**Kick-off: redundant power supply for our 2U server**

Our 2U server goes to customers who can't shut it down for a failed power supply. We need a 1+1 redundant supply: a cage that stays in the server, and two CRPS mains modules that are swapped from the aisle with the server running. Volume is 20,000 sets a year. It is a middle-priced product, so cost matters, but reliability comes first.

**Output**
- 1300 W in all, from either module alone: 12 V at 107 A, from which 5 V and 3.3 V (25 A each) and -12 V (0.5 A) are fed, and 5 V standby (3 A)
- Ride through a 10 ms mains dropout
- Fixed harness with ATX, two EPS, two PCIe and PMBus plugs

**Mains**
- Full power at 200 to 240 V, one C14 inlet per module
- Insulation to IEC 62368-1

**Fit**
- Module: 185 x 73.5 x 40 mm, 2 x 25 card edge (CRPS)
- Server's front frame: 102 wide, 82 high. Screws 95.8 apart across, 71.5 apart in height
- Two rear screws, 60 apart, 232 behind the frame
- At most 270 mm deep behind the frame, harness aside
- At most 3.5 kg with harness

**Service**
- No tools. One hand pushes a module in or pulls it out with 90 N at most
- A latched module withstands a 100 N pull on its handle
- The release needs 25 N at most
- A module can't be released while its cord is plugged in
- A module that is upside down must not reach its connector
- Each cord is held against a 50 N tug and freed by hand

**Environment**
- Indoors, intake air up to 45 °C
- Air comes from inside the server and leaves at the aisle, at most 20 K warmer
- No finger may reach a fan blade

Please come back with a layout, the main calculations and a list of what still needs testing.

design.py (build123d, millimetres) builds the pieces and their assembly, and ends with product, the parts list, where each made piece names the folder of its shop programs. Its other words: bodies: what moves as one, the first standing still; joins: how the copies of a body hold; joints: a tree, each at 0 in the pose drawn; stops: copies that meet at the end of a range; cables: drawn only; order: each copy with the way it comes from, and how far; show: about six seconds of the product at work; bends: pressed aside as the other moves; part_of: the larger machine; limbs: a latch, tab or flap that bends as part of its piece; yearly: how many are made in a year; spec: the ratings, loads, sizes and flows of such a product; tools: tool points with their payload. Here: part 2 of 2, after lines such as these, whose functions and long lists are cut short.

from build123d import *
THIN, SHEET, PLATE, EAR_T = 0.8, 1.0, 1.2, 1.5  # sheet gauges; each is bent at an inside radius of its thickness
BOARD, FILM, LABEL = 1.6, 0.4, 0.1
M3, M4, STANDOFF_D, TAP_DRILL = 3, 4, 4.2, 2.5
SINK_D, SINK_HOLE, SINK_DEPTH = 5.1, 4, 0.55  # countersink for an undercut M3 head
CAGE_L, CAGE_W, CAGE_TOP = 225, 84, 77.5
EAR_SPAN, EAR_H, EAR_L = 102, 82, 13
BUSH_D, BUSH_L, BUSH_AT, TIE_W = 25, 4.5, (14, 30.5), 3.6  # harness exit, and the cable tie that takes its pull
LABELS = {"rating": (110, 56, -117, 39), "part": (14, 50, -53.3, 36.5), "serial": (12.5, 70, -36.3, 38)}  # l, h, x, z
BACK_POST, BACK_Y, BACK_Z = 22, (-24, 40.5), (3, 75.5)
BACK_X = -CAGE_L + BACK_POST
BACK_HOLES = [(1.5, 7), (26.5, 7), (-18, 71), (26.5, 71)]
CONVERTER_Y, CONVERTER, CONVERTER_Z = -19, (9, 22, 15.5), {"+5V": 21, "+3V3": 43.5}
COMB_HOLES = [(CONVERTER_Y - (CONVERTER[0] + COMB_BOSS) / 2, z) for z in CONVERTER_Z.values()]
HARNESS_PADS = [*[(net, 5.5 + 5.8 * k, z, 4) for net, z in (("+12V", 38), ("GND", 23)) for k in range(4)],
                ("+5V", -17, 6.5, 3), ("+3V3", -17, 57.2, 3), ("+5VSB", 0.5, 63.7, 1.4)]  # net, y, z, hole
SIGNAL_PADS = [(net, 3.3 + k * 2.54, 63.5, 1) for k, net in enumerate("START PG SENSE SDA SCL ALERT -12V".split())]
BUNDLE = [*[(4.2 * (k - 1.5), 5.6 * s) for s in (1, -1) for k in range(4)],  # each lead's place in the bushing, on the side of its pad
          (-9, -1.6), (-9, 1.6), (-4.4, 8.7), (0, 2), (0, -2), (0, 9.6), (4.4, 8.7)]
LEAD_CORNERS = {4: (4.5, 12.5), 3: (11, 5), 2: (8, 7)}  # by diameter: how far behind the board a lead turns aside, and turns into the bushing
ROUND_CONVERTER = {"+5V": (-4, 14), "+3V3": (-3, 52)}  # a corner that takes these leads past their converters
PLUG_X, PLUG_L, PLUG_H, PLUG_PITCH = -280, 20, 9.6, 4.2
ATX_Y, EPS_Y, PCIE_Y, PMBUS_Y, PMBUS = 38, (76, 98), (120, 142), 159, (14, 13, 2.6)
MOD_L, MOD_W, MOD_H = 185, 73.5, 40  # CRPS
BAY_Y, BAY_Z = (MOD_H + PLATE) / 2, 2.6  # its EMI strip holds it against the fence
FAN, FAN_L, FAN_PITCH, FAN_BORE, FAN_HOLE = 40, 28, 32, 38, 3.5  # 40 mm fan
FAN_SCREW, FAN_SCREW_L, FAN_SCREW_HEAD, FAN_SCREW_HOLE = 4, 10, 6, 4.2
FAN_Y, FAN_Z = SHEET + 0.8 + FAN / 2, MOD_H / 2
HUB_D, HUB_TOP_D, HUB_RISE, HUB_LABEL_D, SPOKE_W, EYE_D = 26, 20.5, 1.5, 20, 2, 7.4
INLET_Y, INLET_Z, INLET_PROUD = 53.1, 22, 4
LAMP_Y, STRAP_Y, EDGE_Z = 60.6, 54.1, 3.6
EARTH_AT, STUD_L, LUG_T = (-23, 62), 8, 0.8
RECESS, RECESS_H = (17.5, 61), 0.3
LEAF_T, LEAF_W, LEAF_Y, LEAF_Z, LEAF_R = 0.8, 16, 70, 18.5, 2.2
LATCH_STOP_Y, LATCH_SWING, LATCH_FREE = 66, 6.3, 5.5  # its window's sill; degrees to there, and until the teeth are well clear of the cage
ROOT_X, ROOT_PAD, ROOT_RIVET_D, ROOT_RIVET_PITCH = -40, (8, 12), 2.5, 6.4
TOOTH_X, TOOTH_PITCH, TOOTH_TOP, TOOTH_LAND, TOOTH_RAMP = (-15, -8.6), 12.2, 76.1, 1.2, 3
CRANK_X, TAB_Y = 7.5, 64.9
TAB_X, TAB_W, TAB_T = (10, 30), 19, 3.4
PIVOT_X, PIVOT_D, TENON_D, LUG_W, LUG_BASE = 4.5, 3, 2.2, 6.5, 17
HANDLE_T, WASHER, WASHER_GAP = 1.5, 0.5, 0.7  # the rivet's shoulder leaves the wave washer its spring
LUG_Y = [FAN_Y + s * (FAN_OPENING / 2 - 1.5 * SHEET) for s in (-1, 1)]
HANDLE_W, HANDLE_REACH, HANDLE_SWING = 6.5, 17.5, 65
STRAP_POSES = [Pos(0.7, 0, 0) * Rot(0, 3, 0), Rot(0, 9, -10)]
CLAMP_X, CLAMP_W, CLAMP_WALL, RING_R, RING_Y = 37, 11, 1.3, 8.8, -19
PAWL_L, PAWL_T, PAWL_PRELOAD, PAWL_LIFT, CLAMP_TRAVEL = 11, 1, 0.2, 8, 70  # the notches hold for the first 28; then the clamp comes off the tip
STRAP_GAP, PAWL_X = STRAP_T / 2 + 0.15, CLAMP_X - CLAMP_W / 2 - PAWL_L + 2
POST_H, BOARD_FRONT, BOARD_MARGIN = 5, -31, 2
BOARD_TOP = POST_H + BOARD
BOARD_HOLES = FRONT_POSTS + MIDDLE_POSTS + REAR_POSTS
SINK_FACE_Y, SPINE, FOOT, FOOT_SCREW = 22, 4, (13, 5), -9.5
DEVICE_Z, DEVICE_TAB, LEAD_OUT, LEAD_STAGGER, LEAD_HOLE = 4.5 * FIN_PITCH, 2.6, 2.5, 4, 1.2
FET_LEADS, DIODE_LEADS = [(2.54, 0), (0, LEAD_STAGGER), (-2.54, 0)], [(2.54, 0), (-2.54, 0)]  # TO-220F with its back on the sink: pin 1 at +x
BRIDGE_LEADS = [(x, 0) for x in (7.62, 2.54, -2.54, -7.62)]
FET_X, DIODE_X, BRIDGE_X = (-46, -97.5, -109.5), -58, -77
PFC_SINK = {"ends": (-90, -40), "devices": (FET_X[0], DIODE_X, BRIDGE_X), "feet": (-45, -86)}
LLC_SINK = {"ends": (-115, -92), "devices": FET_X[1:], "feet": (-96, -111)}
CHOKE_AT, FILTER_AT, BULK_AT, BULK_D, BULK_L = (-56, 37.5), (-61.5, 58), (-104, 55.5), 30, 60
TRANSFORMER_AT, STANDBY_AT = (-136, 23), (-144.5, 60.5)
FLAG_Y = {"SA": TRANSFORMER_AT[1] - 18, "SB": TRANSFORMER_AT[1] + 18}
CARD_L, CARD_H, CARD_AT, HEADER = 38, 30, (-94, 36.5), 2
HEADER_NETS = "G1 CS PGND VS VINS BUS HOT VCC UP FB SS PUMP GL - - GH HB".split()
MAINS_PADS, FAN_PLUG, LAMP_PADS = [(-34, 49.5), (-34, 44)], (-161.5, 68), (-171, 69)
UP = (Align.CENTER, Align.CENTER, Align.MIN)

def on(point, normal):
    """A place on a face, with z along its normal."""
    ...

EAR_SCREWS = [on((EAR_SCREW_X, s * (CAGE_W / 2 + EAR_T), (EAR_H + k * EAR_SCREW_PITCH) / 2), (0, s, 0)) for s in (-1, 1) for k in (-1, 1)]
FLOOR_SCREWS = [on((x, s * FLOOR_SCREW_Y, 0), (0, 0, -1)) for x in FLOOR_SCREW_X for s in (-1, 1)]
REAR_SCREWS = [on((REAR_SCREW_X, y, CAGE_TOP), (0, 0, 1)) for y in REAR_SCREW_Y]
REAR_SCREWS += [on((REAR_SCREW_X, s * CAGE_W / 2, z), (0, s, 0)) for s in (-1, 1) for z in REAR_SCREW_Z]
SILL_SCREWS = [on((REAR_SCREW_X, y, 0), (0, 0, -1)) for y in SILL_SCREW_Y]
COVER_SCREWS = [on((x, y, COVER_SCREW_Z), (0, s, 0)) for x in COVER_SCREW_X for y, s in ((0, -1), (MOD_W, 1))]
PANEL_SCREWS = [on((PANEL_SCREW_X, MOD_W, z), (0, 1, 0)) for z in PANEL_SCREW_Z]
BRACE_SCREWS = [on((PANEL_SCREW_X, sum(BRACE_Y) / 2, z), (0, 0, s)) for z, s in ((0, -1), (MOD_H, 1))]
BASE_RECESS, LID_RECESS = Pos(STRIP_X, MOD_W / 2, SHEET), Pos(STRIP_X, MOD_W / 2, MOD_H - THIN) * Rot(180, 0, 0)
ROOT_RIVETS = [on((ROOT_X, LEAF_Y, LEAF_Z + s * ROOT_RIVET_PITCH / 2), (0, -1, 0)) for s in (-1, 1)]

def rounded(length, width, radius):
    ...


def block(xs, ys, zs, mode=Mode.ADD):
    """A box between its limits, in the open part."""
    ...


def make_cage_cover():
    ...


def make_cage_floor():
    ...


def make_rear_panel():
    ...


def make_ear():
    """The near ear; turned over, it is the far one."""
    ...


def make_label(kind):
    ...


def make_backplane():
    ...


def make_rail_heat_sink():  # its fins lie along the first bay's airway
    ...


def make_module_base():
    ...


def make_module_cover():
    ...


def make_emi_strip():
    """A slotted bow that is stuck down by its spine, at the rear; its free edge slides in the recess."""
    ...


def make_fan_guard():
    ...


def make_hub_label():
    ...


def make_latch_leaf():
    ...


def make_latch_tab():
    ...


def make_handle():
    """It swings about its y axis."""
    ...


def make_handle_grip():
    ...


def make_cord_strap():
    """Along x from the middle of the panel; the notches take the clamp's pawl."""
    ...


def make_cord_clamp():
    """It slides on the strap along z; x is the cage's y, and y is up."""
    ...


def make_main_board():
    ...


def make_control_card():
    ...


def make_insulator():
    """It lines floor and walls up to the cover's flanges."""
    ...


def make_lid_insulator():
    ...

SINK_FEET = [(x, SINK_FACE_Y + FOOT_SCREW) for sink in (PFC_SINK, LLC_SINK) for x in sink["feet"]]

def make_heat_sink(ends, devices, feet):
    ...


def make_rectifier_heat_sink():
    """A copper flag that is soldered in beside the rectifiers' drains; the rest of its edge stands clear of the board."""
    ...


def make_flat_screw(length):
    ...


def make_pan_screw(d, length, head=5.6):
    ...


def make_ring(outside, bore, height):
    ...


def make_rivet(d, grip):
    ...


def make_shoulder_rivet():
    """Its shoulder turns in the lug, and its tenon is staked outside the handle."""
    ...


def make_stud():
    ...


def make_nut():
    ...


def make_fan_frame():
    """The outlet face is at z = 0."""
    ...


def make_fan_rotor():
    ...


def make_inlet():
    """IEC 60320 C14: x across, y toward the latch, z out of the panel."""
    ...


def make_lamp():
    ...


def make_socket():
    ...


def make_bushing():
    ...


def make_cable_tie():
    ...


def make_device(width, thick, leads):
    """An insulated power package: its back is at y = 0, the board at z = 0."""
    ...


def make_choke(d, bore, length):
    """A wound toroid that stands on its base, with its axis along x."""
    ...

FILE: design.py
def make_transformer():
    with BuildPart() as transformer:
        block((-14, 14), (-15, 15), (0, 3))
        block((-10, 10), (-16, 16), (3, 31))
        with Locations((0, 0, 8)):
            Cylinder(13.5, 18, align=UP)
    return transformer.part


def make_standby_transformer():
    with BuildPart() as transformer:
        block((-10, 10), (-10, 10), (0, 3))
        block((-9, 9), (-10, 10), (7, 13))
        block((-6, 6), (-7, 7), (3, 17))
    return transformer.part

def make_bulk_capacitor():
    with BuildPart() as capacitor:
        with Locations((0, 0, BULK_D / 2 - 0.1)):
            Cylinder(BULK_D / 2, BULK_L, rotation=(0, 90, 0))
        fillet(capacitor.edges().filter_by(GeomType.CIRCLE), 1)
        block((-BULK_L, BULK_L), (-5, 5), (-1, 0), Mode.SUBTRACT)
        with Locations([(BULK_L / 2 + 0.7, y, 0) for y in (-5, 5)]):
            Box(1.8, 1, BULK_D / 2, align=UP)
    return capacitor.part


def make_plug(ways):
    """Two rows of sockets at 4.2, as ATX and EPS have; the wires enter at x = 0."""
    with BuildPart() as plug:
        block((-PLUG_L / 2, 0), (-ways * PLUG_PITCH / 4 - 0.6, ways * PLUG_PITCH / 4 + 0.6), (0, PLUG_H))
        block((-PLUG_L + 3, -3), (-1.7, 1.7), (PLUG_H, PLUG_H + 2))
        with BuildSketch(Plane.YZ.offset(-PLUG_L / 2)):
            with Locations((0, PLUG_H / 2)), GridLocations(PLUG_PITCH, PLUG_PITCH, ways // 2, 2):
                Rectangle(3.6, 3.6)
                Rectangle(2, 2, mode=Mode.SUBTRACT)
        extrude(amount=-PLUG_L / 2)
    return plug.part


def make_case(length, width, height):
    with BuildPart() as case:
        extrude(rounded(length, width, 0.5), height)
    return case.part


# ---------------------------------------------------------------- places

BAYS = [Pos(0, y + MOD_H / 2, BAY_Z) * Rot(90, 0, 0) for y in (-BAY_Y, BAY_Y)]
FACING = Plane.YZ.location  # x along y, y along z, z to the front
BACKPLANE = Pos(BACK_X, 0, 0) * FACING
SOCKETS_AT = [(y + MOD_H / 2 - POST_H - BOARD / 2, BAY_Z + MOD_W / 2) for y in (-BAY_Y, BAY_Y)]
FAN_FACE = Pos(0, FAN_Y, FAN_Z) * FACING * Rot(0, 0, 90)
INLET = Pos(0, INLET_Y, INLET_Z) * FACING * Rot(0, 0, -90)
PIVOT = Pos(PIVOT_X, 0, FAN_Z)
HANDLE_RIVETS = [PIVOT * on((0, y + s * SHEET / 2, 0), (0, s, 0)) for y, s in zip(LUG_Y, (1, -1))]
STRIPS = [place * Pos(0, 0, RECESS_H - t) * Rot(180, 0, 0) for place, t in ((BASE_RECESS, SHEET), (LID_RECESS, THIN))]
ON_BOARD = Pos(0, 0, BOARD_TOP)
ON_SINK = Pos(0, SINK_FACE_Y, BOARD_TOP)
CARD = Pos(CARD_AT[0], CARD_AT[1] + BOARD, BOARD_TOP) * Rot(90, 0, 0)
STRAPS = [Pos((bay * Pos(-SHEET / 2, STRAP_Y, EDGE_Z)).position) * pose for bay, pose in zip(BAYS, STRAP_POSES)]


def twice(piece, *places):
    """The copies of a piece in both modules."""
    return [bay * place * piece for bay in BAYS for place in places or [Pos()]]


if __name__ == "__main__":
    short_screw, flat_screw, pan_screw = make_flat_screw(2), make_flat_screw(3), make_pan_screw(M3, 6)
    ear, socket, plug, strap, clamp = make_ear(), make_socket(), make_plug(8), make_cord_strap(), make_cord_clamp()
    post, converter, comb = make_ring(STANDOFF_D, M3, BACK_POST), make_case(*CONVERTER), make_rail_heat_sink()
    side = {kind: Pos(x, -CAGE_W / 2, z) * Rot(90, 0, 0) for kind, (_, _, x, z) in LABELS.items()}
    assembly = Compound(children=[
        Pos() * make_cage_floor(),  # Cage floor-1
        Pos() * make_cage_cover(),  # Cage cover-1
        Pos() * make_rear_panel(),  # Rear panel-1
        *[place * ear for place in (Pos(), Pos(0, 0, EAR_H) * Rot(180, 0, 0))],  # Ear
        *[place * short_screw for place in EAR_SCREWS + FLOOR_SCREWS],  # Cage screw
        *[place * flat_screw for place in REAR_SCREWS + SILL_SCREWS],  # Rear screw
        side["rating"] * make_label("rating"),  # Rating label-1
        side["part"] * make_label("part"),  # Part label-1
        side["serial"] * make_label("serial"),  # Serial label-1
        *[BACKPLANE * Pos(y, z, -BACK_POST) * post for y, z in BACK_HOLES],  # Backplane standoff
        BACKPLANE * make_backplane(),  # Backplane-1
        *[BACKPLANE * Pos(y, z, BOARD) * pan_screw for y, z in BACK_HOLES + COMB_HOLES],  # Backplane screw
        *[BACKPLANE * Pos(y, z, BOARD) * socket for y, z in SOCKETS_AT],  # Card edge socket
        *[BACKPLANE * Pos(CONVERTER_Y, z, -CONVERTER[2]) * converter for z in CONVERTER_Z.values()],  # Rail converter
        *[Pos(BACK_X, y, z) * comb for y, z in COMB_HOLES],  # Rail heat sink
        BACKPLANE * Pos(*BUSH_AT, -BACK_POST) * make_bushing(),  # Harness bushing-1
        BACKPLANE * Pos(*BUSH_AT, BUSH_L - BACK_POST) * make_cable_tie(),  # Cable tie-1
        Pos(PLUG_X, ATX_Y) * make_plug(24),  # ATX plug-1
        *[Pos(PLUG_X, y) * plug for y in EPS_Y],  # EPS plug
        *[Pos(PLUG_X, y) * plug for y in PCIE_Y],  # PCIe plug
        Pos(PLUG_X - PMBUS[0] / 2, PMBUS_Y) * make_case(*PMBUS),  # PMBus plug-1
        *twice(make_module_base()),  # Module base
        *twice(make_module_cover()),  # Module cover

        *twice(make_emi_strip(), *STRIPS),  # EMI strip
        *twice(flat_screw, *COVER_SCREWS, *PANEL_SCREWS, *BRACE_SCREWS),  # Case screw
        *twice(make_ring(STANDOFF_D, M3, POST_H), *[Pos(x, y) for x, y in BOARD_HOLES]),  # Standoff
        *twice(make_insulator()),  # Insulator
        *twice(make_lid_insulator(), Pos(0, 0, MOD_H - THIN - RECESS_H - FILM)),  # Lid insulator
        *twice(make_inlet(), INLET),  # Inlet
        *twice(make_stud(), Pos(*EARTH_AT)),  # Earth stud
        *twice(make_ring(9, 4.3, LUG_T), Pos(*EARTH_AT, SHEET)),  # Earth lug
        *twice(make_ring(9, 4.3, WASHER), Pos(*EARTH_AT, SHEET + LUG_T)),  # Earth washer
        *twice(make_nut(), Pos(*EARTH_AT, SHEET + LUG_T + WASHER)),  # Earth nut
        *twice(make_lamp(), Pos(-SHEET - 1, LAMP_Y, EDGE_Z) * FACING),  # Status lamp
        *twice(make_latch_leaf()),  # Latch leaf
        *twice(make_latch_tab()),  # Latch tab
        *twice(make_rivet(ROOT_RIVET_D, LEAF_T + SHEET), *ROOT_RIVETS),  # Latch rivet
        *twice(make_fan_frame(), FAN_FACE * Pos(0, 0, -SHEET)),  # Fan frame
        *twice(make_fan_rotor(), FAN_FACE * Pos(0, 0, -SHEET)),  # Fan rotor
        *twice(make_fan_guard(), FAN_FACE),  # Fan guard
        *twice(make_hub_label(), FAN_FACE * Pos(0, 0, THIN + HUB_RISE)),  # Hub label
        *twice(make_pan_screw(FAN_SCREW, FAN_SCREW_L, FAN_SCREW_HEAD), *[FAN_FACE * Pos(0, 0, THIN) * p for p in GridLocations(FAN_PITCH, FAN_PITCH, 2, 2)]),  # Fan screw
        *twice(make_handle(), PIVOT * Rot(0, HANDLE_SWING, 0)),  # Handle
        *twice(make_handle_grip(), PIVOT * Rot(0, HANDLE_SWING, 0)),  # Handle grip
        *twice(make_ring(7, 3.2, WASHER), *[place * Pos(0, 0, -SHEET - WASHER_GAP) for place in HANDLE_RIVETS]),  # Wave washer
        *twice(make_shoulder_rivet(), *HANDLE_RIVETS),  # Handle rivet
        *[place * strap for place in STRAPS],  # Cord strap
        *[place * Pos(CLAMP_X, 0, 0) * FACING * clamp for place in STRAPS],  # Cord clamp
        *twice(make_main_board(), Pos(0, 0, POST_H)),  # Main board
        *twice(make_pan_screw(M3, 5), *[ON_BOARD * Pos(x, y) for x, y in BOARD_HOLES]),  # Board screw
        *twice(make_heat_sink(**PFC_SINK), ON_SINK),  # PFC heat sink
        *twice(make_heat_sink(**LLC_SINK), ON_SINK),  # LLC heat sink
        *twice(pan_screw, *[on((x, y, POST_H), (0, 0, -1)) for x, y in SINK_FEET]),  # Sink screw
        *twice(make_device(10, 4.6, FET_LEADS), *[ON_SINK * Pos(x, 0) for x in FET_X]),  # MOSFET
        *twice(make_device(10, 4.6, DIODE_LEADS), ON_SINK * Pos(DIODE_X, 0)),  # Boost diode
        *twice(make_device(22, 3.5, BRIDGE_LEADS), ON_SINK * Pos(BRIDGE_X, 0)),  # Bridge rectifier
        *twice(pan_screw, *[ON_SINK * on((x, DEVICE_TAB, DEVICE_Z), (0, 1, 0)) for x in (*FET_X, DIODE_X, BRIDGE_X)]),  # Device screw
        *twice(make_choke(30, 11, 15), ON_BOARD * Pos(*CHOKE_AT) * Rot(0, 0, 90)),  # PFC choke
        *twice(make_choke(22, 8, 13), ON_BOARD * Pos(*FILTER_AT)),  # Filter choke
        *twice(make_bulk_capacitor(), ON_BOARD * Pos(*BULK_AT)),  # Bulk capacitor
        *twice(make_transformer(), ON_BOARD * Pos(*TRANSFORMER_AT)),  # Transformer
        *twice(make_standby_transformer(), ON_BOARD * Pos(*STANDBY_AT)),  # Standby transformer
        *twice(make_rectifier_heat_sink(), *[ON_BOARD * Pos(0, y + THIN / 2) * Rot(90, 0, 0) for y in FLAG_Y.values()]),  # Rectifier heat sink
        *twice(make_control_card(), CARD),  # Control card
        *twice(make_case(len(HEADER_NETS) * HEADER, HEADER, 2 * HEADER), ON_BOARD * Pos(CARD_AT[0], CARD_AT[1] - HEADER / 2)),  # Card header
    ])


def made(folder, material, finish, **more):
    return {"folder": folder, "material": material, "finish": finish, **more}


def bought(name, finish, **more):
    return {"bought": name, "finish": finish, **more}


def flat_head(length):
    return bought(f"undercut countersunk screw M3x{length}", "zinc steel", material="bolt steel 23MnB4",
                  threads=[{"male": True, "d": M3, "pitch": 0.5, "from": [0, 0, -SINK_DEPTH], "to": [0, 0, -length]}])


def each(module, name, count=1):
    """The names of one module's copies of a piece."""
    return [f"{name}-{(module - 1) * count + k + 1}" for k in range(count)]


def at(module, *point):
    return list((BAYS[module - 1] * Pos(*point)).position)


def put(copies, way=None, travel=20, **more):
    return {"put": copies, **({"from": way, "travel": travel} if way else {}), **more}


def every(name, first, last):
    return [f"{name}-{k}" for k in range(first, last + 1)]


GALVANISED, ENAMEL, FAN_UNIT = "galvanised steel DX51D", "#b0622a plastic", "fan 40 x 28 12 V 12 W 28 CFM 700 Pa"
FRONT, REAR, NEAR, FAR, ABOVE, BELOW = [1, 0, 0], [-1, 0, 0], [0, -1, 0], [0, 1, 0], [0, 0, 1], [0, 0, -1]
SOLDERED = ["PFC choke", "Filter choke", "Bulk capacitor", "Transformer", "Standby transformer", "Rectifier heat sink", "Card header"]
MODULE_PIECES = ["Module base", "Module cover", "EMI strip", "Case screw", "Standoff", "Insulator", "Lid insulator", "Inlet", "Earth stud", "Earth lug",
                 "Earth washer", "Earth nut", "Status lamp", "Latch leaf", "Latch tab", "Latch rivet", "Fan frame", "Fan guard", "Hub label", "Fan screw",
                 "Wave washer", "Cord strap", "Main board", "Board screw", "PFC heat sink", "LLC heat sink", "Sink screw", "MOSFET", "Boost diode",
                 "Bridge rectifier", "Device screw", "Control card", *SOLDERED]
COUNTS = {"EMI strip": 2, "Case screw": 8, "Standoff": 6, "Latch rivet": 2, "Fan screw": 4, "Wave washer": 2, "Handle rivet": 2, "Board screw": 6,
          "Sink screw": 4, "MOSFET": 3, "Device screw": 5, "Rectifier heat sink": 2}  # in one module
MODULES = (1, 2)


def parts(module, *names):
    return [copy for name in names for copy in each(module, name, COUNTS.get(name, 1))]


def module_joins(m):
    pairs = [("Standoff", "Module base", "press"), ("Earth stud", "Module base", "press"), ("Inlet", "Module base", "snap"),
             ("Insulator", "Module base", "glue"), ("Lid insulator", "Module cover", "glue"),
             ("Status lamp", "Module base", "glue"), ("Latch tab", "Latch leaf", "overmould"), ("Handle grip", "Handle", "overmould"),
             ("Hub label", "Fan guard", "glue"), ("Cord strap", "Module base", "snap"), ("Control card", "Card header", "solder"),
             ("Handle rivet", "Handle", "stake"), *[(name, "Main board", "glue") for name in ("Bulk capacitor", "PFC choke", "Transformer")],
             *[(name, "Main board", "solder") for name in SOLDERED + ["MOSFET", "Boost diode", "Bridge rectifier"]]]
    strips = zip(parts(m, "EMI strip"), parts(m, "Module base", "Module cover"))  # by conductive adhesive
    return [[copy, f"{host}-{m}", how] for name, host, how in pairs for copy in parts(m, name)] + [[*pair, "glue"] for pair in strips]


def module_order(m):
    fets, screws, case, strips, rivets = [parts(m, name) for name in ("MOSFET", "Device screw", "Case screw", "EMI strip", "Handle rivet")]
    return [
        # The devices go onto their sinks with thermal paste
        {"group": f"PFC sink {m}", "steps": [put(parts(m, "PFC heat sink")), put(fets[:1] + parts(m, "Boost diode", "Bridge rectifier"), ABOVE), put(screws[:1] + screws[3:], ABOVE)]},
        {"group": f"LLC sink {m}", "steps": [put(parts(m, "LLC heat sink")), put(fets[1:], ABOVE), put(screws[1:3], ABOVE)]},
        {"group": f"board {m}", "steps": [
            put(parts(m, "Main board")), put([f"@PFC sink {m}"], NEAR, 40), put([f"@LLC sink {m}"], NEAR, 40), put(parts(m, "Sink screw"), FAR),
            put(parts(m, *SOLDERED), NEAR, 40), put(parts(m, "Control card"), NEAR, 40)]},
        {"group": f"latch {m}", "steps": [put(parts(m, "Latch leaf")), put(parts(m, "Latch tab"), FRONT, 30)]},
        {"group": f"handle {m}", "steps": [put(parts(m, "Handle")), put(parts(m, "Handle grip"), FRONT, 30)]},
        {"group": f"retainer {m}", "steps": [put(parts(m, "Cord clamp")), put(parts(m, "Cord strap"), in_place="threaded")]},
        {"group": f"lid {m}", "steps": [put(parts(m, "Module cover")), put(parts(m, "Lid insulator"), FAR), put(strips[1:], NEAR)]},
        {"group": f"module {m}", "steps": [
            put(parts(m, "Module base")), put(case[4:6], ABOVE), put(case[6:7], FAR), put(parts(m, "Standoff", "Earth stud"), FAR),
            *[put(parts(m, name), NEAR, 45) for name in ("Insulator", "Earth lug", "Earth washer", "Earth nut")],
            put(parts(m, "Fan frame", "Fan rotor"), NEAR, 45), put(parts(m, "Fan guard"), FRONT), put(parts(m, "Hub label"), FRONT), put(parts(m, "Fan screw"), FRONT),
            put(parts(m, "Wave washer"), FRONT), put([f"@handle {m}"], FRONT, 30),
            put(rivets[:1], path=[[0, 0, 4], [20, 0, 0]]), put(rivets[1:], path=[[0, 0, -4], [20, 0, 0]]),
            put(parts(m, "Inlet"), FRONT, 35), put([f"@latch {m}"], path=[[0, 0, -3.8], [60, 0, 0]]), put(parts(m, "Latch rivet"), ABOVE),
            # The board drops in behind the latch with its leads and lamp already on it; the mains leads then push onto the inlet's tabs by insulated receptacles
            put([f"@board {m}"], path=[[0, -3, 0], [-16, 0, 0], [0, -45, 0]]), put(parts(m, "Board screw"), NEAR, 45),
            put(parts(m, "Status lamp"), path=[[-8, 0, 0], [0, 0, 6], [0, -45, 0]]),
            put([f"@lid {m}"], NEAR, 45), put(case[0:4:2], BELOW), put(case[1:4:2], ABOVE), put(case[7:], NEAR),
            put(strips[:1], FAR), put([f"@retainer {m}"], FRONT)]}]


def module_joints(m):
    along = list((STRAPS[m - 1] * Pos(1, 0, 0)).position - STRAPS[m - 1].position)
    return [
        {"name": f"pull {m}", "type": "slide", "on": "cage", "moves": f"module {m}", "at": at(m, 0, MOD_W / 2, MOD_H / 2), "axis": FRONT,
         "range": [0, 200], "comes_out": True, "after": {f"latch {m}": LATCH_FREE}},
        {"name": f"swing {m}", "type": "hinge", "on": f"module {m}", "moves": f"handle {m}", "at": at(m, PIVOT_X, 0, FAN_Z), "axis": ABOVE,
         "range": [-80 - HANDLE_SWING, 80 - HANDLE_SWING], "holds_by": [parts(m, "Wave washer")[0], f"Handle-{m}"]},
        {"name": f"fan {m}", "type": "hinge", "on": f"module {m}", "moves": f"rotor {m}", "at": at(m, 0, FAN_Y, FAN_Z), "axis": FRONT},
        {"name": f"clamp {m}", "type": "slide", "on": f"module {m}", "moves": f"clamp {m}", "at": list(STRAPS[m - 1].position), "axis": along,
         "range": [0, CLAMP_TRAVEL], "comes_out": True, "holds_by": [f"pawl {m}", f"Cord strap-{m}"], "after": {f"pawl {m}": PAWL_LIFT}}]


def module_limbs(m):
    root = ROOT_X + ROOT_PAD[0] / 2
    return [{"name": f"latch {m}", "of": f"Latch leaf-{m}", "box": [[root, TAB_Y - 2, 0], [TAB_X[1], TOOTH_TOP + 1, MOD_H]],
             "at": at(m, root, LEAF_Y + LEAF_T / 2, LEAF_Z), "axis": FAR, "range": [0, LATCH_SWING], "with": [f"Latch tab-{m}"]},
            {"name": f"pawl {m}", "of": f"Cord clamp-{m}", "box": [[-0.5, -5, -CLAMP_W / 2 - PAWL_L - 1], [3, 10, -CLAMP_W / 2 - 0.1]],
             "at": list((STRAPS[m - 1] * Pos(CLAMP_X - CLAMP_W / 2 - 0.1, STRAP_GAP + PAWL_T / 2, 0)).position), "axis": list(-STRAPS[m - 1].z_axis.direction),
             "range": [0, PAWL_LIFT]}]


def wire(body, d, colour, *points):
    """A lead through its points; at each it runs the way from the one before to the next."""
    points = [Vector(point) for point in points]
    ways = [after - before for before, after in zip(points[:1] + points, points[1:] + points[-1:])]
    return {"d": d, "finish": f"{colour} plastic", "through": [[body, list(point), list(way.normalized())] for point, way in zip(points, ways)]}


def module_wires(m):
    live, neutral, earth = [(INLET * Pos(x, y, INLET_PROUD - 25)).position for x, y in ((7, 2), (-7, 2), (0, -2))]  # IEC 60320 C14
    leads = [(2.6, colour, pin, pin + (-5, 0, 0), (x, y, BOARD_TOP + 5), (x, y, BOARD_TOP))
             for colour, pin, (x, y) in zip(("brown", "blue"), (live, neutral), MAINS_PADS)]
    lug = Vector(*EARTH_AT, SHEET + LUG_T) + (-4, -1.5, 0)
    leads.append((2.6, "green", earth, earth + (-4, 1, 0), lug + (-2, 0, 17), lug + (-2, 0, 5), lug))
    for s, colour in zip((-3, -1, 1, 3), ("black", "red", "yellow", "blue")):  # fan: return, supply, speed signal, speed control
        lane = FAN_PLUG[1] - 1 + s / 1.5
        leads.append((1.2, colour, (-24 + s, FAN_Y + FAN / 2, 36), (-30 + s, lane - 10, 36), (-45, lane, 36.5), (-145, lane, 36.5),
                      (FAN_PLUG[0] + s, FAN_PLUG[1], 24), (FAN_PLUG[0] + s, FAN_PLUG[1], BOARD_TOP + 5)))
    for s, colour in ((-1, "black"), (1, "red")):
        lane = LAMP_PADS[1] - 1 + s / 1.5
        leads.append((1, colour, (-6, LAMP_Y + s, EDGE_Z), (-15, lane - 2, EDGE_Z + 2), (-24, lane - 2, 20), (-36, lane - 1, 33.5), (-50, lane, 34), (-155, lane, 34),
                      (LAMP_PADS[0] - s, LAMP_PADS[1], 24), (LAMP_PADS[0] - s, LAMP_PADS[1], BOARD_TOP)))
    return [wire(f"module {m}", d, colour, *[at(m, *point) for point in points]) for d, colour, *points in leads]


def laid(d, *corners):
    """A harness lead that runs straight from corner to corner, and round each on a radius of three diameters."""
    edges = FilletPolyline(*corners, radius=3 * d).edges()
    marks = [(edge, k) for edge in edges for k in ((0,) if edge.geom_type == GeomType.LINE else (0, 0.5))] + [(edges[-1], 1)]
    return {"d": d, "finish": "black plastic", "through": [["cage", list(edge @ k), list(edge % k)] for edge, k in marks]}


def harness():
    ends = [y + side for side in (4, -4) for y in EPS_Y + PCIE_Y] + [ATX_Y - 18, ATX_Y - 9, ATX_Y]
    leads = [*zip(HARNESS_PADS, ends), (HARNESS_PADS[1], ATX_Y + 21), (HARNESS_PADS[5], ATX_Y + 14), (SIGNAL_PADS[0], ATX_Y + 7), (SIGNAL_PADS[3], PMBUS_Y)]
    cables = []
    for ((net, y, z, hole), end), (across, up) in zip(leads, BUNDLE):
        d, through = max(hole, 2), (BUSH_AT[0] + across, BUSH_AT[1] + up)
        first, last = LEAD_CORNERS[d]
        round_converter = [(BACK_X - (first + last) / 2, *ROUND_CONVERTER[net])] if net in ROUND_CONVERTER else []
        height = (PMBUS[2] if end == PMBUS_Y else PLUG_H) / 2
        cables.append(laid(d, (BACK_X, y, z), (BACK_X - first, y, z), *round_converter, (BACK_X - last, *through),
                           (-CAGE_L - 12, *through), (PLUG_X + 12, end, height), (PLUG_X, end, height)))
    return cables


product = {
    "name": "2U 1+1 redundant CRPS power supply, 1300 W",
    "yearly": 20000,
    "pieces": {
        "Cage floor": made("cage_floor", GALVANISED, "zinc steel"),
        "Cage cover": made("cage_cover", GALVANISED, "zinc steel"),
        "Rear panel": made("rear_panel", GALVANISED, "zinc steel"),
        "Ear": made("ear", GALVANISED, "zinc steel"),
        "Rating label": made("rating_label", "PET", "white plastic"),
        "Part label": made("part_label", "PET", "white plastic"),
        "Serial label": made("serial_label", "PET", "white plastic"),
        "Backplane": made("backplane", "FR4", "green plastic"),
        "Rail heat sink": made("rail_heat_sink", "aluminium 6063-T6", "aluminium"),
        "Module base": made("module_base", GALVANISED, "zinc steel"),
        "Module cover": made("module_cover", GALVANISED, "zinc steel"),
        "EMI strip": made("emi_strip", "stainless spring steel 301", "stainless steel", flexible=True),
        "Insulator": made("insulator", "PC V0", "black plastic"),
        "Lid insulator": made("lid_insulator", "PC V0", "black plastic"),
        "Latch leaf": made("latch_leaf", "stainless steel 420", "stainless steel", flexible=True),
        "Latch tab": made("latch_tab", "PC-ABS V0", "#e8606a plastic"),
        "Fan guard": made("fan_guard", GALVANISED, "zinc steel"),
        "Hub label": made("hub_label", "PET", "#62b446 plastic"),
        "Handle": made("handle", "stainless steel 304 quarter-hard", "stainless steel"),
        "Handle grip": made("handle_grip", "TPE", "black plastic"),
        "Cord strap": made("cord_strap", "PA6 V0", "black plastic", flexible=True),
        "Cord clamp": made("cord_clamp", "PA6 V0", "black plastic", flexible=True),
        "Main board": made("main_board", "FR4", "green plastic"),
        "Control card": made("control_card", "FR4", "green plastic"),
        "PFC heat sink": made("pfc_heat_sink", "aluminium 6063-T6", "aluminium"),
        "LLC heat sink": made("llc_heat_sink", "aluminium 6063-T6", "aluminium"),
        "Rectifier heat sink": made("rectifier_heat_sink", "copper", "tin"),
        # These go into tapped collars, which give 1.3 to 2 of thread
        "Cage screw": flat_head(2), "Rear screw": flat_head(3), "Case screw": flat_head(3),
        **dict.fromkeys(["Backplane screw", "Sink screw", "Device screw"], {"bought": "ISO7045 M3x6"}),
        "Board screw": {"bought": "ISO7045 M3x5"},
        "Earth stud": {"bought": f"STUD M4x{STUD_L}"},
        "Earth washer": {"bought": "DIN137 M4"},
        "Earth nut": {"bought": "ISO4032 M4"},
        "Fan screw": bought(f"thread-forming fan screw {FAN_SCREW} x {FAN_SCREW_L}", "zinc steel", material="bolt steel 23MnB4",
                            threads=[{"male": True, "d": FAN_SCREW, "pitch": -1.4, "from": [0, 0, 0], "to": [0, 0, -FAN_SCREW_L]}]),
        "Backplane standoff": {"bought": f"STANDOFF M3x{BACK_POST}"},
        "Standoff": {"bought": f"STANDOFF M3x{POST_H}"},
        "Latch rivet": {"bought": "RIVET 2.5x1.8"},
        "Handle rivet": bought("shoulder rivet 3 x 1.7, tenon 2.2", "zinc steel", material="cold-heading steel C10C", set=True),
        "Wave washer": {"bought": "DIN137 M3"},
        "Status lamp": bought("LED 3", "clear"),
        "Earth lug": bought("toothed ring terminal M4", "tin", material="brass C260"),

        "Inlet": bought("IEC 60320 C14 snap-in inlet 250 V 10 A", "black plastic", material="PA6-GF30 V0", grams=12),
        "Fan frame": bought(FAN_UNIT, "black plastic", material="PBT-GF30 V0", grams=30),
        "Fan rotor": bought(FAN_UNIT, "black plastic", material="PBT-GF30 V0", grams=20),
        "Card edge socket": bought("CRPS card edge connector 2 x 25, 2.54 mm, 125 A", "black plastic", material="PA6-GF30 V0", grams=18),
        "Rail converter": bought("upright step-down module from 12 V, 25 A, loss 6 W", "black plastic", grams=8),
        "ATX plug": bought("ATX plug, 24 ways at 4.2 mm", "black plastic", material="PA6 V0", grams=14),
        "EPS plug": bought("EPS plug, 8 ways at 4.2 mm", "black plastic", material="PA6 V0", grams=5),
        "PCIe plug": bought("PCIe power plug, 8 ways at 4.2 mm", "black plastic", material="PA6 V0", grams=5),
        "PMBus plug": bought("PMBus plug, 5 ways at 2.54 mm", "black plastic", material="PA6 V0", grams=1),
        "Cable tie": bought("cable tie 3.6 mm", "black plastic", material="PA6 V0"),
        "Harness bushing": bought(f"snap bushing {BUSH_D} mm", "black plastic", material="PA6 V0"),
        "MOSFET": bought("MOSFET 600 V TO-220F, 5 W", "black plastic", grams=2),
        "Boost diode": bought("SiC diode 650 V TO-220F, 5 W", "black plastic", grams=2),
        "Bridge rectifier": bought("bridge rectifier GBU 600 V 25 A, 10 W", "black plastic", grams=4),
        "PFC choke": bought("toroidal choke 250 uH 14 A", ENAMEL, grams=65),
        "Filter choke": bought("common-mode choke 3 mH 12 A", ENAMEL, grams=25),
        "Bulk capacitor": bought(f"electrolytic capacitor 820 uF 450 V, {BULK_D} x {BULK_L}", "#2a2320 plastic", grams=70),
        "Transformer": bought("LLC transformer PQ32/30, 16 : 1 + 1, leakage 17 uH, magnetising 60 uH, reinforced, loss 10 W", "dark grey plastic", grams=105),
        "Standby transformer": bought("flyback transformer EF20, 12 V 2 A with 14 V bias winding, reinforced", "dark grey plastic", grams=14),
        "Card header": bought("right-angle pin header 1 x 17, 2 mm", "black plastic", grams=1),
    },
    "bodies": {"cage": ["Cage floor-1"],
               **{f"module {m}": parts(m, *MODULE_PIECES) for m in MODULES},
               **{f"handle {m}": parts(m, "Handle", "Handle grip", "Handle rivet") for m in MODULES},
               **{f"rotor {m}": parts(m, "Fan rotor") for m in MODULES},
               **{f"clamp {m}": parts(m, "Cord clamp") for m in MODULES}},
    "joins": [*[[f"{kind} label-1", "Cage cover-1", "glue"] for kind in ("Rating", "Part", "Serial")],
              *[[copy, "Rear panel-1", "press"] for copy in every("Backplane standoff", 1, 4)],
              *[[copy, "Backplane-1", "solder"] for copy in every("Card edge socket", 1, 2) + every("Rail converter", 1, 2)],
              *[[f"Rail heat sink-{k}", f"Rail converter-{k}", "glue"] for k in (1, 2)],  # a thermal adhesive
              ["Harness bushing-1", "Rear panel-1", "snap"], *module_joins(1), *module_joins(2)],
    "joints": module_joints(1) + module_joints(2),
    "limbs": module_limbs(1) + module_limbs(2),
    "stops": [stop for m in MODULES for stop in (
        {"joint": f"pull {m}", "at": 0, "between": [f"Module base-{m}", "Cage cover-1"]},
        {"joint": f"latch {m}", "at": LATCH_SWING, "between": [f"latch {m}", f"Module base-{m}"]})],
    "bends": [["Cord strap-1", "Inlet-2"], *[parts(m, "Cord strap", "Cord clamp") for m in MODULES]],
    "cables": module_wires(1) + module_wires(2) + harness(),
    "order": [
        put(["Cage floor-1"]), put(["Cage cover-1"], ABOVE), put(every("Cage screw", 5, 10), BELOW),
        {"group": "backplane", "steps": [put(["Backplane-1"]), put(every("Card edge socket", 1, 2), FRONT),
                                         put(every("Rail converter", 1, 2), REAR), put(every("Rail heat sink", 1, 2), NEAR), put(every("Backplane screw", 5, 6), FRONT)]},
        {"group": "rear", "steps": [put(["Rear panel-1"]), put(every("Backplane standoff", 1, 4), REAR, 30), put(["Harness bushing-1"], REAR),
                                    put(["@backplane"], FRONT), put(every("Backplane screw", 1, 4), FRONT, 25), put(["Cable tie-1"], in_place="tied")]},
        put(["@rear"], REAR, 45), put(every("Rear screw", 1, 2), ABOVE), put(every("Rear screw", 3, 4), NEAR), put(every("Rear screw", 5, 6), FAR),
        put(every("Rear screw", 7, 8), BELOW),
        put(["Ear-1"], NEAR), put(every("Cage screw", 1, 2), NEAR), put(["Ear-2"], FAR), put(every("Cage screw", 3, 4), FAR),
        # The wires are soldered to the backplane and led through the bushing with it; here their contacts snap into the plugs
        put(["ATX plug-1", *every("EPS plug", 1, 2), *every("PCIe plug", 1, 2), "PMBus plug-1"], ABOVE),
        put(["Rating label-1", "Part label-1", "Serial label-1"], NEAR),
        *module_order(1), put(["@module 1"], FRONT, 200), *module_order(2), put(["@module 2"], FRONT, 200)],
    "show": [{"move": {"swing 1": -HANDLE_SWING, "fan 1": 360, "fan 2": 360}, "seconds": 1}, {"move": {"latch 1": LATCH_FREE}, "seconds": 0.5},
             {"move": {"pull 1": 120, "fan 2": 1080}, "seconds": 1.5}, {"move": {"pull 1": 0, "fan 2": 1800}, "seconds": 1.5},
             {"move": {"latch 1": 0}, "seconds": 0.3}, {"light": True, "move": {"swing 1": 0, "fan 1": 1080, "fan 2": 2520}, "seconds": 1.2}],
    "part_of": "2U server",
    "spec": {"volts": 230, "watts": 1300, "size": [None, None, EAR_H],
             "mates": [["Module base-1", "CRPS"], ["Cage cover-1", "CRPS bay"], ["Inlet-1", "C14"], ["Fan frame-1", "fan 40"], ["Module base-1", "fan 40 seat"]],
             "swap": {"pull": FRONT, "grip": "Handle grip-1", "release": "latch 1", "tools": False},
             "air": {"in": REAR, "watts": 95, "rise": 15},
             "loads": [{"on": "Handle grip-1", "newtons": 100, "way": FRONT}]},
}
